Subject: Laboratory polisher for 200 mm wafers

Hello,

Our process laboratories need a stand-alone chemical mechanical polisher that takes one 200 mm wafer (SEMI M1) at a time. Production machines are too large for development work. We expect to take 20 a year.

A standing operator loads the wafer by hand and needs 80 mm of free height over the pad. The machine then presses the wafer on the turning pad with 7 to 49 kPa. Pad and wafer turn the same way at nearly equal speeds, up to 200 rpm, and the wafer moves sideways by at least 20 mm at up to 50 mm/s. Reckon with a friction of 0.4. While it polishes, the machine must dress the wafer's whole track on the pad with up to 50 N, and feed any of three slurries. Runs last an hour, and the pad should stay within 40 K of the cooling water.

We stock self-adhesive pads of 508 mm and magnetic diamond discs of 108 mm, and want to keep both. Each laboratory has three-phase 230 V (6 kW at most), dry air at 0.5 MPa, deionised and cooling water at 0.2 MPa, a drain and a 110 mm exhaust pipe.

Closed up, the machine may be 1.5 m wide, 1.4 m deep and 2.1 m high, and weigh 900 kg. We roll it into place. Slurry is abrasive and corrosive, and must not reach drives or electrics. Opening the doors must stop all motion but not drop the wafer. IEC 60204-1 and ISO 14119 apply.

A machine and sheet-metal shop will build it. It has no press tools and no casting patterns, and won't make any for this number.

Kind regards

## Design

**What the wafer asks for**

At 49 kPa a 200 mm wafer takes 31,400 mm² × 0.049 = 1,540 N. A retaining ring must keep it from sliding out. I press the ring 1.2 times as hard, which on its 14,300 mm² adds 840 N. The head therefore pushes with about 2,400 N, and at a friction of 0.4 the pad drags it with 960 N.

The pad's radius is 254 mm. With the head's axis between 127 and 153 mm from the platen's, the wafer runs between radii 27 and 253. That gives 26 mm of stroke and uses nearly the whole pad. The retaining ring, 248 mm across, then overhangs the pad by up to 23 mm. It passes 3.8 mm above the platen's rim.

**Layout**

| Choice | Taken | Alternative | Why it loses |
|---|---|---|---|
| Carrying the head | Slide on a bridge behind the platen: 2,400 N × 0.206 m = 494 N m on its guides | Swinging arm | A 120 mm column outside the splash ring's flange (radius 382) stands at least 290 mm from the head: 700 N m on one pair of bearings |
| Turning the platen | 10:1 planetary gearbox in line | 10:1 belt | With a 60 mm pulley the wheel is 600 mm, wider than the platen, and the belt pulls the spindle sideways |
| Lowering the head | Air cylinder with rod lock | Ball screw | Needs a motor and brake for accuracy that a floating carrier doesn't use |

The conditioner does swing, because it presses with only 50 N. From its pivot at (-390, 255) a 432 mm arm carries the disc from beyond the pad's rim to radius 26.

**What each axis needs and gets**

| Axis | Needs | Has |
|---|---|---|
| Platen | 960 N × 0.153 m = 147 N m, and at most 13 N m from the conditioner | 19.1 × 10 × 0.94 = 180 N m at 200 rpm |
| Head spin | Almost nothing at equal speeds; 79 N m against a still pad | 45 N m, 135 at peak |
| Oscillation | 960 N, if all drag pointed along it | 1,400 N from 400 W and a 5 mm lead |
| Head lift | 2,400 N | 5,027 mm² × 0.5 MPa = 2,513 N, and the head's weight helps with about 400 N, so 0.4 MPa at the piston is enough |
| Conditioner swing | 50 N × 0.432 m = 22 N m at friction 1 | 28 N m |
| Disc spin | 50 N × 0.036 m = 1.8 N m at friction 1 | 2.5 N m |
| Disc lift | 50 N | 491 mm² × 0.5 MPa = 245 N |

A 63 mm lift cylinder would give only 1,560 N, too little even with about 400 N of weight, so the bore is 80 mm.

**Holding pad and head square**

The off-centre load tilts the platen with 2,400 × 0.153 = 367 N m. Two taper roller bearings 120 mm apart take that as about 3.1 kN each; the drag brings the upper one to 3.5 kN. The spindle's flange is ground in one holding with the bearing seats. The platen's top plate lifts off, so a pad can be changed on the bench.

At the bridge, drag adds 960 N × 0.336 m = 323 N m. Rails 234 mm apart then see 3.5 kN each, and 0.5 kN more from the drag itself. The head hangs in line with the right-hand blocks, which take nearly all of that, about 4 kN on one block, so I use size 25. The bridge is bolted from ground 19 mm cheeks and located by dowels, so no weld distorts it.

**Pressing evenly while things wear**

The carrier hangs its base and ring on a rubber diaphragm. The base can sink 4 mm: 2 for ring wear, 1 for pad wear, and an estimated 0.6 for spring in the bridge. A silicone membrane presses the wafer with air. Three pins carry the torque, which spares the diaphragm. Two air passages reach the carrier through a rotary union.

**Wet above, dry below**

A polypropylene deck with a trough surrounds the platen. The trough's collar stands 37 mm high, and the platen's skirts hang 7 mm below its top. An overflow opens 17 mm under the collar's top in case the drain blocks. Exhaust passes through the dry bay in its own pipe.

A water jet cools the platen from below. At 200 rpm friction makes 147 N m × 20.9 rad/s = 3.1 kW. At an estimated 100 W/K the platen then runs 31 K above the water. The pad's face runs hotter, since polyurethane insulates: 0.2 W/(m K) × 0.2 m² / 2.5 mm is only 16 W/K.

**Pieces, materials and processes**

At 20 a year nearly everything is cut, bent or machined. The membrane alone needs a mould.

| Pieces | Material | Process and what it asks |
|---|---|---|
| Frame | mild steel S235 | Sawn tube, welded; walls of at least 4 mm where screws are tapped |
| Base plate, bridge | mild steel S235 | Laser-cut, ground, milled; shims level the plate |
| Skins, roof, console | steel DC01 | Laser-cut, some bent, powder-coated; bare screw seats for earthing |
| Platen base and top, slides, housings | aluminium 6061-T6 | Milled or turned; platen faces ground |
| Spindles, carrier lid and body | stainless steel 304 | Turned; bearing seats ground |
| Retaining ring, platen rim | acetal (POM) | Turned; routed |
| Deck, trough, basin, arm covers | PP | Routed, hot-formed, welded, milled |
| Splash ring | acrylic | Strip bent hot, cemented |
| Doors, side frames | PVC | Routed sheet |
| Diaphragm, membrane | rubber EPDM, silicone | Laser-cut; moulded |

Motors, gearboxes, guides, ball screw, cylinders, pumps, valves and switchgear are bought.

**Cables and hoses**

Conditioner lines run up its hollow pivot. Head cables hang in a loop from the console. Three slurry tubes rise through a bush in the deck into a hand-swung arm. A switch lets the conditioner swing only while that arm is out of its way.

**Assembly and service**

The frame is welded, drilled and coated, then takes the levelled base plate. Platen drive and conditioner pivot follow, then the deck, lowered over the pivot's O-ring. Platen, back wall, bridge, console and head come next, and skins last. The platen motor ends 11.5 mm above the floor's cover, too little to draw its shaft out. With the cover off, it goes down into a 240 × 440 mm well, then forward, up and out through a side hatch.

**Check against the brief**

- 200 mm wafer: met; the ring's bore is 201 mm.
- Loading height 80 mm: met, 91 mm with the carrier's base sunk on its lip, and 87 mm if the head is also set to its lowest. The pad probe beside the carrier leaves 80 mm with nothing to spare, but hangs behind and to the left of the wafer's way.
- 7 to 49 kPa: met by a 1 to 100 kPa regulator; evenness to be tested.
- 200 rpm: met for both. Very unequal speeds can overload the head motor in long runs.
- 20 mm at 50 mm/s: met, 26 mm; the 5 mm lead takes 600 of the motor's 3,000 rpm.
- Dressing the track with 50 N: met, from radius 26 outwards.
- Three slurries: met, one pump each; a 5 l can lasts an hour at up to 83 ml/min.
- 40 K: missed at full pressure and 200 rpm together, where the platen alone rises 31 K and the pad insulates; 40 K drives only 40 / (1/16 + 1/100) = 550 W through pad and platen, so lower settings that make more heat than this miss too unless slurry and wafer carry off the rest, which is to be worked out and tested. Before release the buyer must say which pressures and speeds he needs together, even for a few minutes; for those that miss, the pad's face needs cooling of its own, which may thin the slurry. The model doesn't have that cooling yet.
- 508 mm pads and 108 mm discs: met for pads, as the platen's top is 508 mm. The disc holder needs two 4 mm pins on the disc's back, 84 mm apart; the buyer must say whether his discs have them, or the holder must change.
- Supplies: power met; the platen's (147 + 13) N m × 20.9 rad/s / 0.94 = 3.6 kW leaves 2.4 kW for losses, controls and the other motors (1.65 kW rated, far less at equal speeds). Air is reckoned at 0.5 MPa and the exhaust pipe is 110 mm; the jet's flow at 0.2 MPa is to be measured.
- Size: met, 1,338 × 1,233 × 1,904 mm over handles, exhaust pipe and roof screws; only the loose foot switch lies in front.
- 900 kg: estimated at 700 to 800, to be weighed. Four casters of 400 kg each carry it.
- Slurry kept from drives and electrics: to be tested with a flooded trough.
- Stop on opening, wafer held: the circuit does this and leaves the vacuum on; stopping time to be tested.
- IEC 60204-1 and ISO 14119: designed to both, to be verified on the first machine.
- No press tools or patterns: met in the shop; the silicone membrane needs a mould, which a rubber moulder has to make.

Weak spots that stay open:

- With head and arm both on their stops, the lifted disc clears the carrier by only 3 mm, and the conditioner's hood clears the head's plate by about as little. The stop bolts must be set with a gauge.
- The ring's overhang may press the pad unevenly near its rim. If tests show it, the stroke must shrink towards 20 mm.
- A steel rail lies 2 mm behind the coded door switches and may shorten their range. If it falls short on the first machine, the rail must move back.
- The platen drive could peak at 540 N m, and its coupling takes only 325 N m. I therefore set the amplifier's torque limit to 1.5 times the motor's rated torque: 19.1 × 1.5 × 10 × 0.94 = 269 N m, or 305 N m in braking, when the gearbox's losses help. The coupling depends on that setting and on the assumed efficiency, so before release the limit must be lowered and locked, or a stronger coupling chosen.
- The acetal ring wears, and its life is untested; how many runs its 2 mm grooves last must be known before release.

design.py (build123d, millimetres) builds the pieces and their assembly, and ends with product, the parts list, where each made piece names the folder of its shop programs. Part 1 of 6:

FILE: design.py
"""Single-platen chemical mechanical polisher for 200 mm wafers."""

from functools import cache
from math import cos, radians, sin, tan

from build123d import *


# Screws: pitch, clearance hole, counterbore
PITCH = {3: 0.5, 4: 0.7, 5: 0.8, 6: 1, 8: 1.25, 10: 1.5, 12: 1.75, 16: 2}
CLEAR = {3: 3.4, 4: 4.5, 5: 5.5, 6: 6.6, 8: 9, 10: 11}
SINK = {3: 6.5, 4: 8, 5: 10, 6: 11, 8: 15, 10: 18}
LEAD = 0.5  # lead-in of seats and spigots
SLIP = 0.05  # taken off a spigot that slips into its seat
PRESS = 0.01  # interference of a bearing's seat, k5 and N7; the play of a ring that a locknut moves, g5
CUP_PRESS, ROLLER_ANGLE = 0.04, 14  # of a taper roller cup in aluminium, P7, which stays tight when warm
RUN = 0.06  # play between the fixed and the moving part of a bought unit
RELIEF = 0.2  # between faces that must not bear
EDGE_BREAK = 0.3  # chamfer on both faces of the cut edges of skins, hatches, roof and floor
CLINCH_HOLE, INSERT_D = {4: 5.4, 5: 6.4}, {3: 4, 4: 5}  # self-clinching nuts for sheet, knurled inserts for plastics


def polar(r, angle):
    return (r * cos(radians(angle)), r * sin(radians(angle)))


def ring(r, count, first=0):
    return [polar(r, first + 360 * k / count) for k in range(count)]


def grid(xs, ys):
    return [(x, y) for x in xs for y in ys]


def four(x, y, about=(0, 0)):
    return grid((about[0] - x, about[0] + x), (about[1] - y, about[1] + y))


def row(count, pitch):
    return [(k - (count - 1) / 2) * pitch for k in range(count)]


def span(middle, size):
    return (middle - size / 2, middle + size / 2)


def shifted(points, by):
    return [(x + by[0], y + by[1]) for x, y in points]


# Frame and skins
TUBE, DEEP_TUBE, TUBE_WALL, TAPPED_WALL, BEARER_WALL = 40, 80, 3, 4, 6
INSIDE_X, FRONT_Y, WALL_Y = 590, -438, 415
REAR_Y, FRAME_Z, TOP_Z = 712, 100, 1900
POST_X, OUTSIDE_X = INSIDE_X + TUBE / 2, INSIDE_X + TUBE
RAIL_YS = (FRONT_Y + TUBE / 2, WALL_Y - TUBE / 2, REAR_Y - TUBE / 2)
MIDDLE_Y, DEPTH = (FRONT_Y + REAR_Y) / 2, REAR_Y - FRONT_Y
LONG_RAIL_Y, SHORT_RAIL_Y = (FRONT_Y + TUBE, WALL_Y - DEEP_TUBE), (WALL_Y, REAR_Y - TUBE)
SKIN, SHEET, SEAM_Z = 1.5, 2, 892
LOWER_ROWS, UPPER_ROWS = (180, 500, 820), (960, 1390, 1820)
PLATE_ROWS, WALL_ROWS = (200, 610), (940, 1380, 1820)
RAIL_SCREW_XS, BEARER_SCREW_XS = (-400, 400), (-480, 0, 480)
FOOT_PLATE, FOOT_T, CASTER_AT, CASTER_HOLES = 170, 16, (-85, 85), four(27, 27)
BASE_Z, BASE_T, BASE_X, BASE_Y = 760, 19, 520, (-430, 705)  # ground on both faces, and shimmed level on the bearers
FLOOR_Z = FRAME_Z + TUBE + SHEET
FLOOR_RAIL_XS, FLOOR_RAIL_Y = (-500, -180, 400), (FRONT_Y + TUBE, WALL_Y - TUBE)
HEADER_Y, HEADER_Z, OPENING_X, OPENING_Z = -406, 1490, 438, 1480
DUCT_D, DUCT_WALL, DUCT_OUT, DUCT_FLANGE_T, VENT_GAP = 110, 3, 45, 10, 12  # PP exhaust pipe to DIN 8077, from the vent through the rear skin
TOUCH_AT, TOUCH_CUT, STOP_AT, RESET_AT = (0, 1700), (260, 190), (280, 1700), (360, 1700)
FAN_AT, MAINS_AT, SERVICE_AT = (380, 500), (440, 600), (-420, 600)  # on the rear skin; cord and air through the floor pan
ISOLATOR_AT, ISOLATOR_PLATE, ISOLATOR_HOLES = (600, 1300), (64, 64), four(24, 24)  # main switch on the right skin, at a height to IEC 60204-1, and air valve on the left
MAIN_SWITCH_BLOCK, PEDAL_AT = (60, 74, 60), (-300, -620)  # the foot switch lies on the floor
HATCH_AT, HATCH, HATCH_LAP, HATCH_HOLES = (0, 325), (640, 330), 20, four(280, 175)  # to cans, pumps and platen motor
HATCH_LIFT, HATCH_HANDLE_Z = 14, 100  # it hangs on its loosened screws until it is lifted so far
WELL_AT, WELL, WELL_HOLES = (0, -100), (240, 440), four(130, 180)  # lets the platen motor down
FRAME_EARTH_X, BASE_EARTH_AT, SKIN_EARTH_AT = 520, (495, 470), (470, 1200)

# Doors and side windows
DOOR_W, DOOR_H, DOOR_T, DOOR_Z, DOOR_BORDER, DOOR_GAP = 434, 582, 12, 1187, 55, 2
DOOR_OPEN, DOOR_MOST = {"right": 105, "left": 114}, 120
HINGE_X, HINGE_OFF, HINGE_ZS, HINGE_HOLES = 437, 5, (-200, 200), grid((16,), (-15, 15))
HANDLE_X, HANDLE_ZS = 410, (-50, 50)
PANE_T, PANE_LAP, PANE_R = 3, 15, 6
DOOR_SWITCH_X, DOOR_SWITCH, DOOR_SWITCH_HOLES, DOOR_TAG = 60, (26, 72, 10), grid((0,), (40, 62)), (6, 30)  # coded, to ISO 14119 type 4
DOOR_SWITCH_SPOTS, DOOR_CABLE_Z = grid((DOOR_SWITCH_X, -DOOR_SWITCH_X), (OPENING_Z + 2,)), 1545
ANTENNA_H, ANTENNA_LAP, ANTENNA_GAP, ANTENNA_PLAY = 36, 18, 0.3, 1  # the fascia is plastic over the switches' antennas; its lap behind the steel, and the seams above and at the ends
ANTENNA_HOLES = grid(row(5, 200), (ANTENNA_H + 8,))
CATCH_XS, CATCH_Z, CATCH_HOLES = (-27, 27), 907, grid((-19, 19), (0,))
SIDE_Y, SIDE_Z, SIDE_W, SIDE_H, SIDE_T = -32, 1196, 728, 562, 20
SIDE_WINDOW, SIDE_WINDOW_Z, SIDE_WINDOW_R = (530, 410), -10, 40
SIDE_HOLES, SWITCH_AT, SWITCH_HOLES = grid((-335, 0, 335), (-258, 258)), (340, 216), grid((-10, 10), (0,))
GUN_SPOTS, SHELF_T, SHELF_DROP, GUN_SLOT = ((112, 84), (66, 84)), 3, 36, 12  # out from the side frame and back along it
COIL_R, COILS = 27, (((455, -280, 1115), (428, -280, 925), 8.25, (14, -28, 0)), ((498, -262, 1060), (488, -240, 935), 6, (-25, -16, 0)))  # top, foot, turns, and where the hose leaves

# Deck, trough and splash ring
DECK_Z, DECK_T, DECK_Y, EDGE_W, EDGE_H = 900, 10, 415, 30, 13
DECK_POSTS = ((-474, -355), (187, -355), (474, -355), (-474, 350), (187, 362))
TROUGH_R, TROUGH_T, TROUGH_Z = 345, 5, 805
COLLAR_D, COLLAR_H, DRAIN_AT, DRAIN_D, DRAIN_H = 200, 37, (260, -130), 32, 35
OVERFLOW_AT, OVERFLOW_H = (260, 130), 20  # takes over when the drain is blocked
RING_R, RING_T, RING_H, FLANGE_R, FLANGE_T, RING_SCREW_R = 354, 4, 25, (350, 382), 3, 372
FRONT_ARC, REAR_ARC, LAP_ARC = (-123, -72.5), (-71.5, 191), (-75, -69)
FRONT_ARC_SCREWS, REAR_ARC_SCREWS = (-118, -78), (-66, 2, 51, 100, 176)
STRIP_AT, STRIP_SIZE = (455, 87), (120, 530, 12)
STRIP_TAPS, STRIP_HOLES = grid((-40, 40), row(9, 50)), grid((0,), row(3, 235))
HOSE_HOLES, HOSE_HOLE_D = ((495, -313), (495, -287)), 15
BASIN_AT, BASIN_X, BASIN_Y, BASIN_WALL = (-436, -167), (-81, 76), 85, 17
BASIN_H, BASIN_WEIR, BASIN_DEPTH, BASIN_WINGS = 24, 3, 22, (146, 90)
BASIN_ROOM, BASIN_CUP_WALL, BASIN_HOLES = (128, 136), 6, grid((-73, 66), (-77.5, 77.5))
BASIN_INLET, BASIN_CUP_R, BASIN_GROOVE = (-46, -50), 14, (2.7, 1.6)

# Platen
PAD_Z, PAD_D, PAD_T = 892, 508, 2.5
PLATEN_D, PLATEN_Z, PLATEN_T, SKIRT_H, SKIRT_T = 536, 846, 24, 11, 8
TOP_LIP_D, TOP_LIP_H, RIM_D, RIM_H, RIM_HOLES = 516, 6, 546, 18, ring(264, 8, 14)
PLATEN_HOLES, PLATEN_PINS, PLATEN_SPIGOT = ring(48, 6), ring(200, 2), 50
FINGER_R, FINGER_W, FINGER_H, FINGER_ANGLES = 236, 50, 12, (81.5, 261.5)  # to lift the top off the base
MAIN_BEARING, MAIN_SEAL = (60, 95, 23), (75, 100, 10)  # 32012 and its lip seal
MAIN_BEARING_ZS, MAIN_PILOT, MAIN_FLANGE_D, MAIN_FLANGE_T = (-95, 25), 130, 190, 20  # from the base plate's top
MAIN_HOLES, LANTERN_H, LANTERN_HOLES = ring(80, 6, 30), 250, ring(82.5, 4, 45)
MAIN_JOURNAL, MAIN_END_Z, MAIN_KEY_Z, MAIN_COUPLING_Z = 40, -170, -144, -171
SHIELD_T, NIPPLE_Z = 0.5, 10  # for the bearings' grease
JET_AT, INNER_SKIRT_BORE = (-150, 0), COLLAR_D + 10  # water cools the platen from below; the inner skirt hangs round the collar and keeps it from the spindle
KEY_HOLE_D, KEY_HOLE_ZS = 24, [MAIN_COUPLING_Z + z for z in (-40, 40)]  # in the lantern, to the coupling's screws
SPIGOT_RELIEF = (0.5, 2)  # depth and width, for the wheel that grinds the spindle's flange

# Bridge and oscillation
CROSS_X, CROSS_Z = -6, 1228  # the plate at home, where the wafer is loaded
CROSS_MIDDLE, CROSS_TRAVEL = 21, 23  # from home to the middle of the travel, and from there to each buffer
POLISH_STROKE = (11, 37)  # from home; the wafer then stays between the pad's radii 27 and 253, all of which the disc dresses
BRIDGE_X, CROSS_RANGE = CROSS_X + CROSS_MIDDLE, span(CROSS_MIDDLE, 2 * CROSS_TRAVEL)
PLATE_Y, PLATE_W, PLATE_H, PLATE_Z, PLATE_T = 150, 450, 320, 1224, 20
GUIDE_25 = dict(rail=(23, 22), block=(83, 70, 36), holes=four(22.5, 28.5), thread=8, screw=6, sink=9)
GUIDE_20 = dict(rail=(20, 18), block=(74, 63, 30), holes=four(20, 26.5), thread=6, screw=5, sink=8.5)
RAIL_PITCH, CROSS_RAIL_L, CROSS_RAIL_ZS, CROSS_BLOCK_XS = 60, 400, (-117, 117), (-122, 122)
FACE_Y = PLATE_Y + PLATE_T + GUIDE_25["block"][2]
FACE_H, FACE_T, CHEEK_XS, CHEEK_T, CHEEK_HOLE_ZS = 290, 25, (-150, 150), 19, (-72, 72)  # the cheeks are ground on both faces
CHEEK_FOOT, CHEEK_FOOT_YS, WEB_Y, WEB_Z, WEB_T = (440, 680), (465, 560, 655), 620, (800, 1140), 12
WEB_SCREW_ZS, FOOT_PIN_Y, FACE_PIN_Z, RAIL_PIN_OUT = (-140, 0, 140), 512, 40, 4
DOWEL_HOLE, DOWEL_SLOT = 8.05, 3  # the left cheek's dowels go into holes, the right one's into slots
SPLASH_SHEET, SPLASH_SCREW_YS = (400, 180), (260, 385)  # under the ball screw
SCREW_Z, SCREW_H, SCREW_LEAD = -8, 39, 5  # ball screw 20 x 5, from the face plate's middle and back
FIXED_END_X, FREE_END_X, FIXED_END_HOLES, FREE_END_HOLES = -82, 127, four(9.5, 34), grid((0,), (-34, 34))
NUT_X, NUT_BLOCK, NUT_HOLES, NUT_BLOCK_HOLES = 66, (40, 62), ring(23.5, 4, 45), grid((0,), (-20, 20))
BUFFER_H, LIMIT_XS, LIMIT_Z = 6, (-125, -104, -83), -68  # switches at home, in the middle and at the far end
DOG_HOLE, SPARE_HOLES = (-205, -40), grid((-22,), (-118, -147))
SENSOR_AT, SENSOR_Y, SENSOR_TILT, SENSOR_BAR_TILT = (-110, 1112), 118, 30, 10
SENSOR_HOLES, SENSOR_BAR_T = ((-17, 20), (-7, -2)), 4

# Head lift
HEAD_X, LIFT_TRAVEL, LIFT_RAIL_XS, LIFT_RAIL_L, LIFT_RAIL_Z = 116, 95, (-80, 80), 330, 1214
SLIDE_W, SLIDE_H, SLIDE_T, SLIDE_Z, LIFT_BLOCK_ZS = 232, 262, 20, 1241, (-29, 82)
SLIDE_Y = PLATE_Y - GUIDE_20["block"][2] - SLIDE_T
BAR_W, BAR_T, STOP_Z, STOP_HOLES, STOP_T = 36, 10, 1070, grid((-61, 61), (0,)), 18
TONGUE_W, TONGUE_Z, BRACKET_T, BRACKET_LEG, BRACKET_HOLES = 98, 1460, 25, 20, four(27, 17, (0, -35))
CYLINDER_L, CYLINDER_HOLES, LOAD_CELL_H, FLOATING_H = 160, four(38.5, 38.5), 28, 50
CYLINDER_PORT_ZS = (70, 145, 12)  # up, down and rod lock
HEAD_SET, ROD_NUT_H, ROD_GRIP = 4, 8, 18  # the rod turns on the floating joint's stud to set the head so far up or down, and a nut locks it
ROD_STUD, ROD_THREAD = HEAD_SET + ROD_NUT_H + ROD_GRIP, ROD_GRIP + HEAD_SET + 3
TIE_HOLES, TIE_T = grid((-42,), (-26, -10)), 6

# Head drive, from the spindle housing's top
HOUSING_Z, HOUSING_W, HOUSING_H, HOUSING_CHAMFER = 1194, 100, 82, 4
BACK_W, BACK_Y, BACK_RISE, BACK_HOLES, BACK_PINS = 158, 60, 17, grid((-69, 69), (-69, 2)), grid((-69, 69), (-33,))
GEAR_HOLES, GEAR_PILOT, GEAR_SHAFT, GEAR_KEY = four(39, 39), 80, 22, 6
HEAD_BEARING, HEAD_BEARING_ZS = (40, 68, 19), (-74, -45)  # 32008, back to back
NECK_Z, UNION_SEAL, SLIDE_RING_T = HEAD_BEARING_ZS[0], (55, 3.2), 1.35  # the groove of a PTFE rotary seal
NECK_D, NECK_H, NECK_FLANGE, NECK_HOLES, JOURNAL_D = 74, 34, (94, 8), ring(41.5, 4), 48
NECK_SEAL_ZS, NECK_PORTS = (-30.5, -19.5, -8.5), ((-25, 30), (-14, 60))  # from the bearings; height and angle
FERRULE_Z, FERRULE_D, FERRULE_LIP, FERRULE_ANGLE, HUB_D, HUB_H = -126, 119, 3, 20, 110, 17
CLAMP_D, CLAMP_H, CLAMP_LUG_R, CLAMP_FIRST = 137, 17, 75, -20
AIR_SPOTS, DRIVE_PIN, DRIVE_PIN_OUT, FERRULE_SPIGOT = ((0, 0), (-16, 0)), (0, 42), 5, (60, 8)

# Carrier, from the ferrule's face
LID_D, LID_Z, LID_T, LID_HOLES = 228, -14, 14, ring(106, 12, 15)
BODY_D, BODY_H, BODY_HOLES, VENT_Z, VENT_ANGLES = 260, 47, ring(122, 12), -65, range(13, 360, 60)
BODY_BORE, SKIRT_BORE, DIAPHRAGM_Z, DIAPHRAGM_T, SQUEEZE = 196, 254, -49, 1, 0.1
GIMBAL_D, GIMBAL_ROD, GIMBAL_HOLES, GIMBAL_BUSH = 170, 20, ring(73, 6), (24, 20)
GIMBAL_RIM, GIMBAL_FILLET = 5, 3
GIMBAL_PLAY = 0.08  # off the rod; pressing the bush in takes 0.03 of it
TORQUE_PINS, TORQUE_PIN, TORQUE_SLEEVE = ring(74, 3, 90), (10, 35), (16, 11)  # turn the floating base
FLOAT_Z, FLOAT_D, BACKING_HOLES, RETAINER_HOLES = -65, 226, ring(88, 3, 30), ring(107, 18)
FLOAT_FLANGE_D, FLOAT_PLAY, FLOAT_DROP, FLOAT_RISE, DIAPHRAGM_DS = 231, 1.5, 4, 1.5, (127, 250.8)  # the drop takes 2 of ring wear, 1 of pad wear and 0.6 of spring in the bridge
WAFER_D, RETAINER_D, RETAINER_H, MEMBRANE_T = 200, 248, 16, 1  # SEMI M1 wafer
MEMBRANE_H, BACKING_D, BACKING_T = 14, 194, 11.5  # 2.8 mm of air behind the wafer, of which the ring may wear off 2
FOLD_Z, FOLD_R, FOLD_T, FOLD_GROOVE = -6.5, 2, 0.5, (206, 7)  # a fold in the membrane's wall takes up that wear, in a groove of the ring

# Conditioner: x along the arm, z from the beam's underside
PIVOT_AT, ARM_L, ARM_PARK, ARM_SWING, ARM_Z = (-390, 255), 432, -95.5, 53, 988
ARM_W, ARM_SKIRT, ARM_H, COVER_TOP, COVER_LIP, HOOD_X, HOOD_H = 88, -2, 70, 6, 16, 226, 92
COVER_SCREW_XS, COVER_SCREW_Z, HOOD_SCREW_XS, HOOD_SCREW_Z = (30, 230, 424), 6, (244, 377), 80
BEAM_W, BEAM_H, BEAM_WALL, BEAM_FLOOR, BEAM_SCREW_R = 76, 36, 6, 10, 27
BEAM_HOLES, BEAM_PIN, BEAM_PIN_AT = ring(BEAM_SCREW_R, 4, 45), (6, 20), (-BEAM_SCREW_R, 0)  # the pin clocks the beam on its shaft
PEDESTAL_D, PEDESTAL_H, NOSE_D, NOSE_H, NOSE_HOLES, NOZZLE_AT = 90, 84, 86, 44, ring(28, 3), (300, 16)
NOSE_PLUG = (-8, 60)  # height and angle of the port by which the nose is flushed
PIVOT_D, PIVOT_H, PIVOT_BEARING, PIVOT_BEARING_ZS = 80, 215, (40, 68, 15), (17, 200)  # 6008, from the base plate's top
PIVOT_PORT_Z, PIVOT_SEAL_Z, PIVOT_HOLE = 76, 135, PIVOT_D + 0.4
SEAL_LEAD, SEAL_LEAD_ANGLE, SEAL_LEAD_R = 2, 20, 1  # the deck's lead-in for the pivot's O-ring, to ISO 3601-2
PIVOT_WINDOW = (27, (36, 100), 13)  # for the stop pin and the cables: half width, heights, floor
SWEEP_FROM, SWING_OVERRUN = 33, 0.3  # the disc sweeps from past the pad's rim to its radius 26; the hard stops stand so far past the swing
SWING_RANGE = (-SWING_OVERRUN, ARM_SWING + SWING_OVERRUN)
SWING_PIN, SWING_PIN_Z, SWING_STOP_R = (16, 120), 46, 88  # through the pivot shaft; it meets the stop bolts at this radius
SWING_BLOCK, SWING_BLOCK_HOLES, SWING_BOLT, SWING_BOLT_OUT = (40, 25, 58), grid((-12, 12), (0,)), (10, 50), 8
DISC_D, DISC_T, HOLDER_D, HOLDER_T, HOLDER_HOLES = 108, 5, 104, 11, ring(13, 6)
DISC_LIFT, DISC_MAGNETS, DISC_PINS = (-5, 25), ring(45, 3), ring(42, 2, 90)
DISC_FLANGE, DISC_NOSE, FLEXURE_D, FLEXURE_T = (36, 5), (4, 0.8), 76, 1.5  # the disc tilts about the shaft's nose
NOTCH_SPOTS, NOTCH_D, NOTCH_H = ring(56, 3, 60), 24, 8  # for a finger behind the disc
CASING_D, CASING_Z, CASING_BACK, DISC_BEARING, DISC_BEARING_ZS = 44, (-33, 52), -34, (12, 28, 8), (-31, -3)  # 6001
TABLE_T, TABLE_W, TABLE_HOLES, TABLE_BODY_HOLES = 40, 60, grid((-26, 26), (27, 45)), grid((-20, 20), (50, 115))
UPRIGHT_HOLES, DISC_MOTOR_HOLES = grid((-36, -22), (-22, 22)), four(17.5, 17.5)
DISC_Z = PAD_Z - ARM_Z

# Slurry arm: x along its root, z from the deck
SLURRY_AT, SLURRY_TURN, SLURRY_RANGE, BUSH_AT, BUSH_D, BUSH_H = (-260, -310), 10, (-10, 80), (-333, -322), 42, 30
SLURRY_W, SLURRY_BACK, SLURRY_KNEE, SLURRY_TIP, SLURRY_KINK = 50, -30, 170, 162, 20
SLURRY_Z, SLURRY_KEEL_Z, SLURRY_TOP_Z, SLURRY_LID_T, SLURRY_LID_R = 30, 10, 70, 5, 2
SLURRY_FLOOR_Z, SLURRY_WALL, SLURRY_NUT_Z, TUBE_YS, TUBE_Z = 44, 8, 18, (-8, 0, 8), 62
LUG_R, LUG_W, LUG_H, LUG_ARC = 17, 14, 8, (160, 200)  # the stop under the arm
ARM_SWITCH_R, ARM_SWITCH_ANGLE, ARM_SWITCH_Z = 19.5, 150, 21  # sees the lug's magnet from -10 to 20 degrees
SLURRY_FOOT, SLURRY_FOOT_T, SLURRY_FOOT_TURN, SLURRY_BOSS_D, SLURRY_SCREW_R = 78, 10, 45, 54, 41
SLURRY_FOOT_HOLES = ring(SLURRY_SCREW_R, 4, 45)
BUSH_HOLES = ring(6, 3, 90)

# Console: x and z of the machine
CONSOLE_Y, CONSOLE_X, CONSOLE_LEFT_Z, CONSOLE_RIGHT_Z, CONSOLE_GAP = 208, 506, 1095, 1047, (-209, 218, 1385)
CONSOLE_TOP_Z, CONSOLE_HOLES = 1750, grid((-521, 521), (1160, 1690))
WINDOW_SPOTS, WINDOW_SIZE, WINDOW_HOLES = ((-356, 1389), (360, 1511)), (220, 276), grid((-101, 101), (-131, 0, 131))
TRAY_W, TRAY_H, TRAY_DEPTH, TRAY_LIP = 186, 280, 90, 16
REGULATOR_SPOTS, GAUGE_SPOT, VALVE_SPOT, UNIT_HOLES = ((-60, 62), (60, 62)), (-52, -70), (42, -58), grid((-15, 15), (0,))
LEFT_PLATE_AT, LEFT_PLATE, LEFT_PLATE_HOLES = (-356, 1177), (220, 126), four(101, 57)
RIGHT_PLATE_AT, RIGHT_PLATE, RIGHT_PLATE_HOLES = (359, 1214), (222, 280), grid((-101, 101), (-134, 0, 134))
TOP_PLATE_AT, TOP_PLATE, TOP_PLATE_HOLES = (0, 1566), (312, 300), four(143, 143)
PRESSURE_AT, KNOB_AT, METER_AT, THERMOMETER_AT, VACUUM_AT = (-63, -2), (41, 3), (41, 69), (-57, 70), (-52, 7)  # on their plates
HEAD_CABLE_AT, HEAD_CABLE_SLOT, HEAD_AIR_AT, HEAD_AIR_SLOT = (-62, 60), (100, 40), (70, 110), (90, 24)  # on the top plate
VENT_COVER_AT, VENT_COVER, VENT_COVER_HOLES = (0, 978), (176, 126), four(78, 52, (0, 3))
INLET_AT, INLET_HOLES = (-119, 954), four(16, 16)

# Electrical plate, seen from behind, and the floor
PANEL_Z, PANEL_H, PANEL_FLANGE = 160, 490, 30
PANEL_RAIL_Z, PANEL_RAIL_XS = 390, row(5, 240)
GEAR = {  # place, width, height, depth
    "Platen amplifier": ((-240, 370), 110, 200, 200),
    "Head amplifier": ((-110, 370), 90, 170, 195),
    "Oscillation amplifier": ((0, 370), 50, 170, 170),
    "Swing amplifier": ((80, 370), 50, 170, 170),
    "Disc driver": ((160, 370), 45, 100, 90),
    "Controller": ((330, 370), 180, 90, 85),
    "Breaker": ((-440, 110), 72, 90, 75),
    "Main contactor": ((-350, 110), 45, 80, 90),
    "Second contactor": ((-280, 110), 45, 80, 90),
    "Safety relay": ((-205, 110), 45, 100, 115),
    "Guard relay": ((-148, 110), 45, 100, 115),
    "Power supply": ((-80, 110), 60, 125, 115),
    "Fuse block": ((-20, 110), 40, 70, 60),
    "Platen breaker": ((-340, 370), 54, 90, 75),
    "Head breaker": ((-400, 370), 54, 90, 75),
    "Oscillation breaker": ((-452, 370), 36, 90, 75),
    "Swing breaker": ((-494, 370), 36, 90, 75),
    "Control breaker": ((-536, 370), 36, 90, 75),
}
BOARD_AT, BOARD_SIZE, BOARD_T, BOARD_HOLES = (330, 130), (110, 76), 1.6, four(50, 33)
BOARD_INLET, BOARD_CONTROL, BOARD_OUTLETS = (-47, 8), (8, 30), grid(row(6, 14), (-30,))
PANEL_WAY, PANEL_SLOT, EARTH_AT = (90, 130), (100, 60), (-520, 60)
PUMP_SPOTS, CAN_SPOTS, LEAK_AT = grid((-460, -340, -220), (-220,)), grid((-440,), (-35, 120, 275)), (-250, 60)
SPILL_AT, SPILL_TRAY, SPILL_WALL = (-345, 20), (400, 700, 50), 3
WATER_VALVE_AT, COOLING_VALVE_AT, DUMP_VALVE_AT, VALVE_HOLES = (-300, 110), (-220, 0), (-300, 625), grid((-38, 38), (0,))
WATER_AT, WALL_WAYS = (-450, -365), grid((-560, 560), (1600,))
BASE_WAYS = {"rear": (-300, 560), "slurry": BUSH_AT, "hoses": (495, -300)}
CABLE_WINDOW, KERB_W, KERB_H = (180, 160), 8, 10  # the only opening over the electrics
FLOOR_WAYS, GROMMET_HOLE = (BASE_WAYS["hoses"], WATER_AT, DRAIN_AT, OVERFLOW_AT), 50

# Servo motors and gearboxes, after their catalogues
HEAD_MOTOR = dict(frame=130, flange=14, length=109, cap=(80, 38), pilot=110, circle=145, hole=9, shaft=(22, 50), rotor=70)
PLATEN_MOTOR = dict(frame=176, flange=20, length=131, cap=(80, 30), pilot=114.3, circle=200, hole=13.5, shaft=(35, 70), rotor=100)
CROSS_MOTOR = dict(frame=60, flange=8, length=80, cap=(40, 25), pilot=50, circle=70, hole=5.5, shaft=(14, 30), rotor=32)
SWING_MOTOR = dict(CROSS_MOTOR, length=60)
HEAD_GEAR = dict(frame=100, flange=17, body=(91, 74), length=139, pilot=(GEAR_PILOT, 10), shaft=(GEAR_SHAFT, 46), key=(6, 2.5), motor=HEAD_MOTOR)
SWING_GEAR = dict(HEAD_GEAR, body=(88, 100), length=135, motor=SWING_MOTOR)
PLATEN_GEAR = dict(frame=142, flange=20, body=(126, 105), length=175, pilot=(MAIN_PILOT, 15), shaft=(MAIN_JOURNAL, 97), key=(12, 3), motor=PLATEN_MOTOR)
ADAPTER_HOLES, PLATEN_ADAPTER_HOLES = ring(32, 4), ring(45, 4)


# ---------------------------------------------------------------- Features
# Each acts on the part that is being built. Along "y" points are (x, z), along "x" they are (y, z).

CUT = Mode.SUBTRACT


def level(axis, at):
    return {"z": Plane.XY.offset(at), "y": Plane.XZ.offset(-at), "x": Plane.YZ.offset(at)}[axis]


def raised(sketch, between, axis, mode):
    extrude(sketch, amount=(between[1] - between[0]) * (-1 if axis == "y" else 1), dir=level(axis, 0).z_dir, mode=mode)


def block(u, v, between, r=0, axis="z", mode=Mode.ADD):
    with BuildSketch(level(axis, between[0])) as s:
        with Locations((sum(u) / 2, sum(v) / 2)):
            RectangleRounded(u[1] - u[0], v[1] - v[0], r) if r else Rectangle(u[1] - u[0], v[1] - v[0])
    raised(s.sketch, between, axis, mode)


def slab(size, between, r=0, at=(0, 0), axis="z", mode=Mode.ADD):
    block(span(at[0], size[0]), span(at[1], size[1]), between, r, axis, mode)


def rounds(d, between, points=((0, 0),), axis="z", mode=Mode.ADD):
    with BuildSketch(level(axis, between[0])) as s:
        with Locations(*points):
            Circle(d / 2)
    raised(s.sketch, between, axis, mode)


def holes(d, between, points=((0, 0),), axis="z"):
    rounds(d, between, points, axis, CUT)


def slots(length, width, between, points=((0, 0),), angle=0, axis="z", mode=CUT):
    """Round-ended, length from centre to centre."""
    with BuildSketch(level(axis, between[0])) as s:
        with Locations(*points):
            SlotCenterToCenter(length, width, rotation=angle)
    raised(s.sketch, between, axis, mode)


def outline(corners, between, axis="z", mode=Mode.ADD):
    """Corners are (u, v), or (u, v, radius)."""
    with BuildSketch(level(axis, between[0])) as s:
        Polygon(*[c[:2] for c in corners], align=None)
        for u, v, r in (c for c in corners if len(c) == 3):
            fillet(s.vertices().sort_by_distance((u, v, 0))[0], r)
    raised(s.sketch, between, axis, mode)


def turned(corners, angles=(0, 360), mode=Mode.ADD):
    """About z. Corners are (diameter, z), or (diameter, z, chamfer)."""
    with BuildSketch(Plane.XZ.rotated((0, 0, angles[0]))) as s:
        Polygon(*[(c[0] / 2, c[1]) for c in corners], align=None)
        for d, z, size in (c for c in corners if len(c) == 3):
            chamfer(s.vertices().sort_by_distance((d / 2, z, 0))[0], size)
    revolve(s.sketch, Axis.Z, angles[1] - angles[0], mode=mode)


def band(inner, outer, between, angles=(0, 360), mode=Mode.ADD):
    turned([(inner, between[0]), (outer, between[0]), (outer, between[1]), (inner, between[1])], angles, mode)


def tapped(d, mouth, depth, points=((0, 0),), axis="z"):
    """Blind thread, with the tap drill three pitches deeper; depth has the sign of its way."""
    holes(d, (mouth, mouth + depth), points, axis)
    holes(d - PITCH[d], (mouth, mouth + depth + 3 * PITCH[d] * depth / abs(depth)), points, axis)


def counterbored(d, through, sunk, points, axis="z"):
    """For a cap screw that enters at through[0]."""
    holes(CLEAR[d], through, points, axis)
    holes(SINK[d], (through[0], through[0] + (sunk if through[1] > through[0] else -sunk)), points, axis)


def lead_in(d, mouth, way, points=((0, 0),)):
    """Chamfers the mouth of an upright bore that goes this way (1 or -1)."""
    with Locations(*[Pos(x, y, mouth) * Rot(0 if way > 0 else 180, 0, 0) for x, y in points]):
        Cone(d / 2 + LEAD, d / 2, LEAD, align=(Align.CENTER, Align.CENTER, Align.MIN), mode=CUT)


def curved(r, width, between, angles, mode):
    """A round-ended slot or lug about z."""
    band(2 * r - width, 2 * r + width, between, angles, mode)
    rounds(width, between, [polar(r, a) for a in angles], mode=mode)


def drilled(d, depth, places, sink=0):
    """Along -z of each place, with a 90 degree countersink of that diameter."""
    with Locations(*places):
        Cylinder(d / 2, depth, align=(Align.CENTER, Align.CENTER, Align.MAX), mode=CUT)
        if sink:
            Cone(d / 2, sink / 2, (sink - d) / 2, align=(Align.CENTER, Align.CENTER, Align.MAX), mode=CUT)


def hexagon(flats, between):
    with BuildSketch(level("z", between[0])) as s:
        RegularPolygon(flats / 2, 6, major_radius=False)
    raised(s.sketch, between, "z", Mode.ADD)


def spanner_flats(flats, between):
    for side in (-1, 1):
        slab((flats, flats), between, at=(side * flats, 0), mode=CUT)


def tube(size, between, wall=TUBE_WALL, axis="z"):
    slab(size, between, wall + 1, axis=axis)
    slab((size[0] - 2 * wall, size[1] - 2 * wall), between, 1, axis=axis, mode=CUT)


def top_edges(part):
    return part.faces().filter_by(Axis.Z).sort_by(Axis.Z)[-1].outer_wire().edges()


def circles(part, d, z):
    return [e for e in part.edges().filter_by(GeomType.CIRCLE) if abs(e.radius - d / 2) < 0.01 and abs(e.arc_center.Z - z) < 0.01]


# Ways to face: a piece's own z points there, and its y stays up.
FRONT, RIGHT = Location(Plane.XZ), Location(Plane.YZ)
REAR, LEFT, DOWN = Rot(0, 0, 180) * FRONT, Rot(0, 0, 180) * RIGHT, Rot(180, 0, 0)


def on(place, points, z=0, facing=Location()):
    return [place * Pos(x, y, z) * facing for x, y in points]


def radial(r, z, angle, about=(0, 0)):
    return Pos(*about, z) * Rot(0, 0, angle) * Pos(r, 0, 0) * RIGHT


def back_to_back(place, size, zs):
    return [place * Pos(0, 0, zs[0]), place * Pos(0, 0, zs[1] + size[2]) * DOWN]


# ---------------------------------------------------------------- Frame

@cache
def make_corner_post():
    rows = grid((0,), [z - FRAME_Z for z in LOWER_ROWS + UPPER_ROWS])
    with BuildPart() as p:
        tube((TUBE, TUBE), (0, TOP_Z - FRAME_Z), TAPPED_WALL)
        holes(4, (0, TUBE), rows, "x")
        holes(4, (0, -TUBE), rows, "y")
    return p.part


@cache
def make_middle_post():
    with BuildPart() as p:
        tube((TUBE, DEEP_TUBE), (0, TOP_Z - FRAME_Z), TAPPED_WALL)
        holes(4, (0, DEEP_TUBE), grid((0,), [z - FRAME_Z for z in PLATE_ROWS + WALL_ROWS]), "y")
    return p.part


@cache
def make_cross_rail():
    with BuildPart() as p:
        tube((TUBE, TUBE), (-INSIDE_X, INSIDE_X), TAPPED_WALL, "x")
        holes(4, (0, TUBE), grid(RAIL_SCREW_XS, (0,)))
    return p.part


@cache
def make_deck_rail():
    with BuildPart() as p:
        tube((TUBE, TUBE), (-INSIDE_X, INSIDE_X), axis="x")
    return p.part


@cache
def make_panel_rail():
    with BuildPart() as p:
        tube((TUBE, TUBE), (-INSIDE_X, INSIDE_X), TAPPED_WALL, "x")
        holes(4, (0, TUBE), grid(PANEL_RAIL_XS, (0,)), "y")
    return p.part


@cache
def make_bearer():
    with BuildPart() as p:
        tube((TUBE, DEEP_TUBE), (-INSIDE_X, INSIDE_X), BEARER_WALL, "x")
        holes(6, (0, DEEP_TUBE), grid(BEARER_SCREW_XS, (0,)))
        holes(5, (0, TUBE), [(FRAME_EARTH_X, 0)], "y")
    return p.part


@cache
def make_long_side_rail():
    with BuildPart() as p:
        tube((TUBE, TUBE), (0, LONG_RAIL_Y[1] - LONG_RAIL_Y[0]), axis="y")
    return p.part


@cache
def make_short_side_rail():
    with BuildPart() as p:
        tube((TUBE, TUBE), (0, SHORT_RAIL_Y[1] - SHORT_RAIL_Y[0]), axis="y")
    return p.part


@cache
def make_floor_rail():
    with BuildPart() as p:
        tube((TUBE, TUBE), (0, FLOOR_RAIL_Y[1] - FLOOR_RAIL_Y[0]), axis="y")
    return p.part


@cache
def make_foot_plate():
    near, far = TUBE / 2 - 5, FOOT_PLATE - TUBE / 2 - 15
    with BuildPart() as p:
        block((-far, near), (-near, far), (0, FOOT_T), 8)
        holes(16, (0, FOOT_T))
        holes(6, (0, FOOT_T), shifted(CASTER_HOLES, CASTER_AT))
    return p.part


FLOOR_NUTS = shifted(VALVE_HOLES, DUMP_VALVE_AT) + shifted(WELL_HOLES, WELL_AT)


@cache
def make_floor_pan():
    with BuildPart() as p:
        block((2 - INSIDE_X, INSIDE_X - 2), (FRONT_Y + 2, REAR_Y - 2), (0, SHEET), 5)
        slab(WELL, (0, SHEET), 10, WELL_AT, mode=CUT)
        holes(CLEAR[4], (0, SHEET), grid(RAIL_SCREW_XS, RAIL_YS))
        holes(CLINCH_HOLE[4], (0, SHEET), FLOOR_NUTS)
        holes(GROMMET_HOLE, (0, SHEET), FLOOR_WAYS)
        holes(25.5, (0, SHEET), [MAINS_AT])
        holes(16.5, (0, SHEET), [SERVICE_AT])
    return p.part


@cache
def make_well_cover():
    with BuildPart() as p:
        slab([size + 2 * HATCH_LAP for size in WELL], (0, SKIN), 10)
        holes(CLEAR[4], (0, SKIN), WELL_HOLES)
    return p.part


@cache
def make_base_plate():
    through = (0, -BASE_T)
    with BuildPart() as p:
        block((-BASE_X, BASE_X), BASE_Y, through, 10)
        for size, at in (((260, 300), (340, 130)), ((330, 130), (0, -270)), ((240, 210), (350, -190)), (CABLE_WINDOW, BASE_WAYS["rear"])):
            slab(size, through, 40, at, mode=CUT)
        holes(50, through, [BASE_WAYS["slurry"]])
        holes(24, through, [JET_AT])
        slots(20, 20, through, [BASE_WAYS["hoses"]], 90)
        holes(MAIN_PILOT, through)
        holes(GEAR_PILOT, through, [PIVOT_AT])
        holes(CLEAR[10], through, MAIN_HOLES + grid([BRIDGE_X + x for x in CHEEK_XS], CHEEK_FOOT_YS))
        holes(DOWEL_HOLE, through, FOOT_PINS[:1])
        slots(DOWEL_SLOT, DOWEL_HOLE, through, FOOT_PINS[1:])
        holes(CLEAR[6], through, grid(BEARER_SCREW_XS, RAIL_YS) + shifted(GEAR_HOLES, PIVOT_AT))
        holes(6, through, DECK_POSTS)
        holes(CLEAR[8], through, [at for stop in SWING_BLOCKS for at in on(stop, SWING_BLOCK_HOLES)])
        holes(5, through, [BASE_EARTH_AT])
        tapped(4, -BASE_T, 8, shifted(VALVE_HOLES, WATER_VALVE_AT) + shifted(VALVE_HOLES, COOLING_VALVE_AT))
    return p.part


@cache
def make_cable_kerb():
    with BuildPart() as p:
        slab([size + 2 * KERB_W for size in CABLE_WINDOW], (0, KERB_H), 40 + KERB_W)
        slab(CABLE_WINDOW, (0, KERB_H), 40, mode=CUT)
    return p.part


# ---------------------------------------------------------------- Skins

def skin(width, between, thickness, screw_x, rows):
    """A flat panel over these heights, with its origin at the middle of its lower edge."""
    block((-width / 2, width / 2), (0, between[1] - between[0]), (0, thickness), 3)
    holes(CLEAR[4], (0, thickness), grid((-screw_x, screw_x), [z - between[0] for z in rows]))


LOWER, UPPER = (FRAME_Z, SEAM_Z - 1), (SEAM_Z + 1, TOP_Z)


@cache
def make_lower_front():
    top, ear, ledge = SEAM_Z - FRAME_Z, SEAM_Z - FRAME_Z - 8, FRONT_Y + DECK_Y + 1
    with BuildPart() as p:
        skin(2 * OUTSIDE_X, (FRAME_Z, FRAME_Z + ear), SHEET, POST_X, LOWER_ROWS)
        outline([(ear, 0), (top - SHEET, 0, SHEET), (top - SHEET, ledge), (top, ledge), (top, SHEET, 2 * SHEET), (ear, SHEET)], (2 - INSIDE_X, INSIDE_X - 2), "x")
    return p.part


@cache
def make_fascia():
    through, low = (0, SHEET), (0, -UPPER[0])
    with BuildPart() as p:
        skin(2 * OUTSIDE_X, UPPER, SHEET, POST_X, UPPER_ROWS)
        block((-OPENING_X, OPENING_X), (-10, OPENING_Z + ANTENNA_H - UPPER[0]), through, 1, mode=CUT)
        window = shifted(ANTENNA_HOLES, (0, OPENING_Z - UPPER[0]))
        holes(CLEAR[4], through, [at for at in window if not at[0]])
        slots(2 * ANTENNA_PLAY, CLEAR[4], through, [at for at in window if at[0]])  # the antenna window grows from its middle screw
        holes(CLEAR[4], through, shifted([(side * (HINGE_X + x), DOOR_Z + z + y) for side in (-1, 1) for z in HINGE_ZS for x, y in HINGE_HOLES], low))
        slab(TOUCH_CUT, through, 1, *shifted([TOUCH_AT], low), mode=CUT)
        holes(22.5, through, shifted([STOP_AT, RESET_AT], low))  # IEC 60947-5-1 buttons
        holes(CLEAR[4], through, [h for at in shifted(DOOR_SWITCH_SPOTS, low) for h in shifted(DOOR_SWITCH_HOLES, at)])
    return p.part


@cache
def make_antenna_window():
    """The fascia's edge over the doors, flush with the steel. Its origin is the middle of that edge, on the steel's inner face."""
    xs, top, back = span(0, 2 * (OPENING_X - ANTENNA_PLAY)), ANTENNA_H + ANTENNA_LAP, (SHEET - DOOR_T, 0)
    with BuildPart() as p:
        block(xs, (0, ANTENNA_H - ANTENNA_GAP), (0, SHEET))
        block(xs, (0, top), back)
        for x, _ in DOOR_SWITCH_SPOTS:
            block(span(x, DOOR_SWITCH[0] + 4), (0, top), back, mode=CUT)
        holes(4, back, ANTENNA_HOLES)
    return p.part


@cache
def make_lower_side():
    at = (HATCH_AT[0] - MIDDLE_Y, HATCH_AT[1] - LOWER[0])
    with BuildPart() as p:
        skin(DEPTH, LOWER, SKIN, (DEPTH - TUBE) / 2, LOWER_ROWS)
        slab(HATCH, (0, SKIN), 20, at, mode=CUT)
        holes(CLINCH_HOLE[4], (0, SKIN), shifted(HATCH_HOLES, at))
    return p.part


@cache
def make_hatch():
    through, upper, lower = (0, SKIN), [h for h in HATCH_HOLES if h[1] > 0], [h for h in HATCH_HOLES if h[1] < 0]
    with BuildPart() as p:
        slab([size + 2 * HATCH_LAP for size in HATCH], through, 10)
        slots(HATCH_LIFT, CLEAR[4], through, shifted(upper + lower, (0, -HATCH_LIFT / 2)), 90)
        holes(18, through, shifted(upper, (0, -HATCH_LIFT)))  # keyholes for the thumb screws' heads
        holes(CLEAR[5], through, grid(HANDLE_ZS, (HATCH_HANDLE_Z,)))
    return p.part


@cache
def make_upper_side():
    at, isolator, earth = shifted([(SIDE_Y, SIDE_Z), ISOLATOR_AT, SKIN_EARTH_AT], (-MIDDLE_Y, -UPPER[0]))
    with BuildPart() as p:
        skin(DEPTH, UPPER, SKIN, (DEPTH - TUBE) / 2, UPPER_ROWS)
        slab([size + 2 * PANE_LAP for size in SIDE_WINDOW], (0, SKIN), SIDE_WINDOW_R, (at[0], at[1] + SIDE_WINDOW_Z), mode=CUT)
        holes(CLEAR[5], (0, SKIN), shifted(SIDE_HOLES, at))
        holes(22.5, (0, SKIN), [isolator])
        holes(CLEAR[4], (0, SKIN), shifted(ISOLATOR_HOLES, isolator))
        holes(CLEAR[5], (0, SKIN), [earth])
    return p.part


@cache
def make_lower_rear():
    through, low = (0, SKIN), (0, -FRAME_Z)
    fan, = shifted([FAN_AT], low)
    with BuildPart() as p:
        skin(2 * OUTSIDE_X, LOWER, SKIN, POST_X, LOWER_ROWS)
        slots(80, 6, through, shifted(grid((0,), row(8, 12)), fan) + grid(row(3, 120), [120 + y for y in row(8, 12)]))
        holes(CLEAR[4], through, four(52.5, 52.5, fan))
    return p.part


@cache
def make_upper_rear():
    with BuildPart() as p:
        skin(2 * OUTSIDE_X, UPPER, SKIN, POST_X, UPPER_ROWS)
        holes(DUCT_D + 2, (0, SKIN), shifted([VENT_COVER_AT], (0, -UPPER[0])))
    return p.part


@cache
def make_roof():
    with BuildPart() as p:
        block((-OUTSIDE_X - SKIN, OUTSIDE_X + SKIN), (FRONT_Y - SHEET, REAR_Y + SKIN), (0, SKIN), 3)
        holes(CLEAR[4], (0, SKIN), grid(RAIL_SCREW_XS, RAIL_YS))
    return p.part


@cache
def make_exhaust_duct():
    with BuildPart() as p:
        band(DUCT_D - 2 * DUCT_WALL, DUCT_D, (0, REAR_Y + DUCT_OUT - WALL_Y - SHEET))
    return p.part


@cache
def make_exhaust_flange():
    through = (0, DUCT_FLANGE_T)
    with BuildPart() as p:
        slab(VENT_COVER, through, 3)
        holes(DUCT_D, through)
        holes(4, through, VENT_COVER_HOLES)
    return p.part


WALL_Z, VENT_SCREWS, INLET_NUTS = DECK_Z - DECK_T, shifted(VENT_COVER_HOLES, VENT_COVER_AT), shifted(INLET_HOLES, INLET_AT)


@cache
def make_back_wall():
    through, low = (0, SHEET), (0, -WALL_Z)
    with BuildPart() as p:
        skin(2 * OUTSIDE_X - 4, (WALL_Z, TOP_Z - TUBE - 2), SHEET, POST_X, WALL_ROWS)
        block((-330, 330), (1082 - WALL_Z, 1690 - WALL_Z), through, 20, mode=CUT)  # behind the console
        holes(GROMMET_HOLE, through, shifted(WALL_WAYS, low))
        holes(DUCT_D - 2 * DUCT_WALL, through, shifted([VENT_COVER_AT], low))
        holes(CLEAR[4], through, shifted(VENT_SCREWS, low))
        holes(20, through, shifted([INLET_AT], low))
        holes(CLINCH_HOLE[5], through, shifted(CONSOLE_HOLES, low))
        holes(CLINCH_HOLE[4], through, shifted(INLET_NUTS, low))
    return p.part


@cache
def make_vent_cover():
    """Keeps spray out of the exhaust, which draws through the gap all round it."""
    with BuildPart() as p:
        slab(VENT_COVER, (0, SHEET), 3)
        holes(CLEAR[4], (0, SHEET), VENT_COVER_HOLES)
    return p.part


# ---------------------------------------------------------------- Doors and windows

def glazing(size, r, face, at=(0, 0)):
    """A window opening with the rebate for its pane."""
    slab(size, (0, face), r, at, mode=CUT)
    slab([s + 2 * PANE_LAP for s in size], (face - PANE_T, face), PANE_R + 1, at, mode=CUT)


def pane(size):
    slab([s + 2 * PANE_LAP - 2 for s in size], (0, PANE_T), PANE_R)


DOOR_WINDOW, DOOR_MIDDLE = (DOOR_W - 2 * DOOR_BORDER, DOOR_H - 2 * DOOR_BORDER), -DOOR_GAP - DOOR_W / 2
LEAF_HOLES = [(-x, z + y) for z in HINGE_ZS for x, y in HINGE_HOLES]

@cache
def make_door():
    """x runs from the hinge's axis; the outer face is on top."""
    with BuildPart() as p:
        slab((DOOR_W, DOOR_H), (0, DOOR_T), 2, (DOOR_MIDDLE, 0))
        glazing(DOOR_WINDOW, 5, DOOR_T, (DOOR_MIDDLE, 0))
        holes(INSERT_D[4], (DOOR_T, DOOR_T - 9), LEAF_HOLES)
        for side in (-1, 1):  # the switch's transponder is potted in the edge that is on top
            holes(DOOR_TAG[0] + 0.1, (side * DOOR_H / 2, side * (DOOR_H / 2 - DOOR_TAG[1])), [(DOOR_SWITCH_X - HINGE_X, DOOR_T / 2)], "y")
        holes(CLEAR[5], (0, DOOR_T), grid((-HANDLE_X,), HANDLE_ZS))
    return p.part


@cache
def make_door_pane():
    with BuildPart() as p:
        pane(DOOR_WINDOW)
    return p.part


@cache
def make_catch_plate():
    with BuildPart() as p:
        slab((48, 31), (0, 3), 3, (0, 8.5))
        holes(CLEAR[3], (0, 3), CATCH_HOLES)
    return p.part


@cache
def make_side_frame():
    """The face toward the chamber is on top."""
    with BuildPart() as p:
        slab((SIDE_W, SIDE_H), (0, SIDE_T), 2)
        glazing(SIDE_WINDOW, SIDE_WINDOW_R, SIDE_T, (0, SIDE_WINDOW_Z))
        tapped(5, 0, 13, SIDE_HOLES)
        tapped(4, SIDE_T, -11, [h for side in (-1, 1) for h in shifted(SWITCH_HOLES, (side * SWITCH_AT[0], SWITCH_AT[1]))])
    return p.part


@cache
def make_side_pane():
    with BuildPart() as p:
        pane(SIDE_WINDOW)
    return p.part


@cache
def make_switch_holder():
    with BuildPart() as p:
        slab((30, 16), (0, 22), 2)
        holes(CLEAR[4], (0, 22), SWITCH_HOLES)
        holes(12.5, (-8, 8), [(0, 12)], "y")
    return p.part


@cache
def make_gun_shelf():
    t, low, reach = SHELF_T, -SHELF_DROP, GUN_SPOTS[0][0] + 16
    with BuildPart() as p:
        outline([(10, 0), (low, 0, 2 * t), (low, reach), (low + t, reach), (low + t, t, t), (10, t)], (-100, 18), "x")
        holes(CLEAR[4], (0, t), SWITCH_HOLES)
        holes(23, (low, low + t), [(-back, out) for out, back in GUN_SPOTS], "y")
        slots(20, GUN_SLOT, (low, low + t), [(-back - 10, out) for out, back in GUN_SPOTS], axis="y")  # lets the hose out sideways
    return p.part


# ---------------------------------------------------------------- Deck

BASIN_CUP = [s + 2 * BASIN_CUP_WALL for s in BASIN_ROOM]


@cache
def make_deck():
    through, mouth = (0, -DECK_T), PIVOT_HOLE + 2 * SEAL_LEAD * tan(radians(SEAL_LEAD_ANGLE))
    with BuildPart() as p:
        slab((2 * INSIDE_X - 2, 2 * DECK_Y), through, 2)
        holes(2 * TROUGH_R, through)
        holes(PIVOT_HOLE, through, [PIVOT_AT])
        with Locations((*PIVOT_AT, -DECK_T)):  # the deck is lowered over the greased O-ring
            Cone(mouth / 2, PIVOT_HOLE / 2, SEAL_LEAD, align=(Align.CENTER, Align.CENTER, Align.MIN), mode=CUT)
        fillet(circles(p, mouth, -DECK_T) + circles(p, PIVOT_HOLE, SEAL_LEAD - DECK_T), SEAL_LEAD_R)
        slab([s + 1 for s in BASIN_CUP], through, BASIN_CUP_R, BASIN_AT, mode=CUT)
        slab([s + 2 * BASIN_GROOVE[0] for s in BASIN_CUP], (0, -BASIN_GROOVE[1]), BASIN_CUP_R + BASIN_GROOVE[0], BASIN_AT, mode=CUT)  # for the basin's seal
        holes(30, through, [BUSH_AT])
        holes(HOSE_HOLE_D, through, HOSE_HOLES)
        holes(10, through, shifted([polar(ARM_SWITCH_R, ARM_SWITCH_ANGLE + SLURRY_FOOT_TURN)], SLURRY_AT))  # under the slurry foot
        holes(CLEAR[6], through, DECK_POSTS)
        holes(5, through, shifted(STRIP_HOLES, STRIP_AT) + shifted(ring(SLURRY_SCREW_R, 4, 45 + SLURRY_FOOT_TURN), SLURRY_AT))
        holes(4, through, shifted(BASIN_HOLES, BASIN_AT) + [polar(RING_SCREW_R, a) for a in FRONT_ARC_SCREWS + REAR_ARC_SCREWS])
    return p.part


@cache
def make_front_edge():
    with BuildPart() as p:
        block((1 - INSIDE_X, INSIDE_X - 1), (0, EDGE_W), (0, EDGE_H))
        tapped(3, 0, 10, [h for x in CATCH_XS for h in shifted(CATCH_HOLES, (x, CATCH_Z - DECK_Z))], "y")
    return p.part


@cache
def make_rear_edge():
    with BuildPart() as p:
        block((1 - INSIDE_X, INSIDE_X - 1), (0, EDGE_W), (0, EDGE_H))
    return p.part


@cache
def make_side_edge():
    with BuildPart() as p:
        block((EDGE_W - DECK_Y, DECK_Y - EDGE_W), (0, EDGE_W), (0, EDGE_H))
    return p.part


@cache
def make_trough_wall():
    with BuildPart() as p:
        band(2 * TROUGH_R, 2 * (TROUGH_R + TROUGH_T), (0, DECK_Z - DECK_T - TROUGH_Z))
    return p.part


@cache
def make_trough_floor():
    with BuildPart() as p:
        band(COLLAR_D - 2 * TROUGH_T, 2 * (TROUGH_R + 2 * TROUGH_T), (-DECK_T, 0))
        holes(DRAIN_D - 6, (-DECK_T, 0), [DRAIN_AT])
        holes(DRAIN_D, (-DECK_T, 0), [OVERFLOW_AT])
        holes(16.5, (-DECK_T, 0), [JET_AT])
    return p.part


@cache
def make_trough_collar():
    with BuildPart() as p:
        band(COLLAR_D - 2 * TROUGH_T, COLLAR_D, (0, COLLAR_H))
    return p.part


@cache
def make_drain_spigot():
    with BuildPart() as p:
        band(DRAIN_D - 6, DRAIN_D, (-DRAIN_H, 0))
    return p.part


@cache
def make_overflow_pipe():
    with BuildPart() as p:
        band(DRAIN_D - 6, DRAIN_D, (-DECK_T - DRAIN_H, OVERFLOW_H))
    return p.part


def ring_flange(arc, screws):
    band(2 * FLANGE_R[0], 2 * FLANGE_R[1], (0, FLANGE_T), arc)
    holes(CLEAR[5], (0, FLANGE_T), [polar(RING_SCREW_R, a) for a in screws])


@cache
def make_front_ring_flange():
    with BuildPart() as p:
        ring_flange(FRONT_ARC, FRONT_ARC_SCREWS)
    return p.part


@cache
def make_rear_ring_flange():
    with BuildPart() as p:
        ring_flange(REAR_ARC, REAR_ARC_SCREWS)
    return p.part


@cache
def make_front_ring_wall():
    with BuildPart() as p:
        band(2 * RING_R, 2 * (RING_R + RING_T), (0, RING_H), FRONT_ARC)
    return p.part


@cache
def make_rear_ring_wall():
    with BuildPart() as p:
        band(2 * RING_R, 2 * (RING_R + RING_T), (0, RING_H), REAR_ARC)
    return p.part


@cache
def make_ring_lap():
    with BuildPart() as p:
        band(2 * (RING_R + RING_T), 2 * (RING_R + 2 * RING_T), (0, RING_H + 3), LAP_ARC)
    return p.part


@cache
def make_fixture_strip():
    *size, t = STRIP_SIZE
    with BuildPart() as p:
        slab(size, (0, t), 3)
        chamfer(top_edges(p), LEAD)
        holes(5, (0, t), STRIP_TAPS)
        counterbored(5, (t, 0), 6, STRIP_HOLES)
    return p.part


@cache
def make_basin():
    (left, right), (front_wing, rear_wing), y, inner = BASIN_X, BASIN_WINGS, BASIN_Y, BASIN_Y - BASIN_WALL
    with BuildPart() as p:
        outline([(left, -y, 4), (front_wing, -y), (front_wing, -inner), (right, -inner, 9), (right, inner, 9), (rear_wing, inner), (rear_wing, y), (left, y, 4)], (0, BASIN_H))
        slab(BASIN_CUP, (-BASIN_DEPTH - BASIN_CUP_WALL, 0), BASIN_CUP_R)
        slab(BASIN_ROOM, (-BASIN_DEPTH, BASIN_H), 9, mode=CUT)
        block((0, front_wing), (-inner, inner), (BASIN_WEIR, BASIN_H), mode=CUT)
        counterbored(4, (BASIN_H, 0), 4, BASIN_HOLES)
        holes(16.5, (-BASIN_DEPTH - BASIN_CUP_WALL, 0), [BASIN_INLET])
    return p.part


# ---------------------------------------------------------------- Platen

def shaft_seat(bearing):
    return bearing[0] + PRESS, bearing[2]


def housing_seat(bearing, step, press=PRESS):
    """The seat, the bore of its shoulder and its width."""
    return bearing[1] - press, bearing[1] - step, bearing[2]


@cache
def make_platen_housing():
    (seat, shoulder, width), (low, high), pilot = housing_seat(MAIN_BEARING, 8, CUP_PRESS), MAIN_BEARING_ZS, MAIN_PILOT - SLIP
    foot, seal = low - 5, high + width + 2
    top = seal + MAIN_SEAL[2]
    with BuildPart() as p:
        turned([(seat, foot, 1), (pilot, foot, 1), (pilot, 0), (MAIN_FLANGE_D, 0, 1), (MAIN_FLANGE_D, MAIN_FLANGE_T, 1), (MAIN_PILOT, MAIN_FLANGE_T), (MAIN_PILOT, top, 1),
                (MAIN_SEAL[1], top, 1), (MAIN_SEAL[1], seal), (seat, seal, LEAD), (seat, high), (shoulder, high), (shoulder, low + width), (seat, low + width)])
        holes(CLEAR[10], (0, MAIN_FLANGE_T), MAIN_HOLES)
        drilled(6, 8, [radial(MAIN_FLANGE_D / 2, NIPPLE_Z, 0)])  # greases the room between the bearings
        drilled(5, MAIN_FLANGE_D / 2 - 40, [radial(MAIN_FLANGE_D / 2, NIPPLE_Z, 0)])
    return p.part


@cache
def make_platen_spindle():
    (seat, width), (low, high), top = shaft_seat(MAIN_BEARING), MAIN_BEARING_ZS, PLATEN_Z - BASE_Z
    shoulder, spigot, slip, relief = low - 17, PLATEN_SPIGOT - SLIP, MAIN_BEARING[0] - PRESS, (low + width + 2, high - 2)
    with BuildPart() as p:
        turned([(0, MAIN_END_Z), (MAIN_JOURNAL, MAIN_END_Z, 1), (MAIN_JOURNAL, shoulder), (slip, shoulder, 1.5), (slip, relief[0]), (MAIN_BEARING[0] - 1, relief[0]),
                (MAIN_BEARING[0] - 1, relief[1]), (seat, relief[1] + 1), (seat, high + width), (MAIN_SEAL[0], high + width, 1),
                (MAIN_SEAL[0], top - 18), (120, top - 18, 1), (120, top, 1), (spigot, top), (spigot, top + 6, 1), (0, top + 6)])
        band(spigot - 2 * SPIGOT_RELIEF[0], PLATEN_SPIGOT, (top, top + SPIGOT_RELIEF[1]), mode=CUT)
        holes(8, (top - 18, top), PLATEN_HOLES)
        slots(28, 12, (MAIN_JOURNAL / 2 - 5, MAIN_JOURNAL), [(0, MAIN_KEY_Z)], 90, "x")  # DIN 6885, 12 x 8
    return p.part


@cache
def make_lantern():
    with BuildPart() as p:
        turned([(MAIN_PILOT, 0, 1), (MAIN_FLANGE_D, 0, 1), (MAIN_FLANGE_D, -LANTERN_H, 1), (MAIN_PILOT, -LANTERN_H, 1)])
        tapped(10, 0, -24, MAIN_HOLES)
        tapped(10, -LANTERN_H, 24, LANTERN_HOLES)
        holes(KEY_HOLE_D, (0, -MAIN_FLANGE_D), grid((0,), [BASE_T + z for z in KEY_HOLE_ZS]), "y")
    return p.part
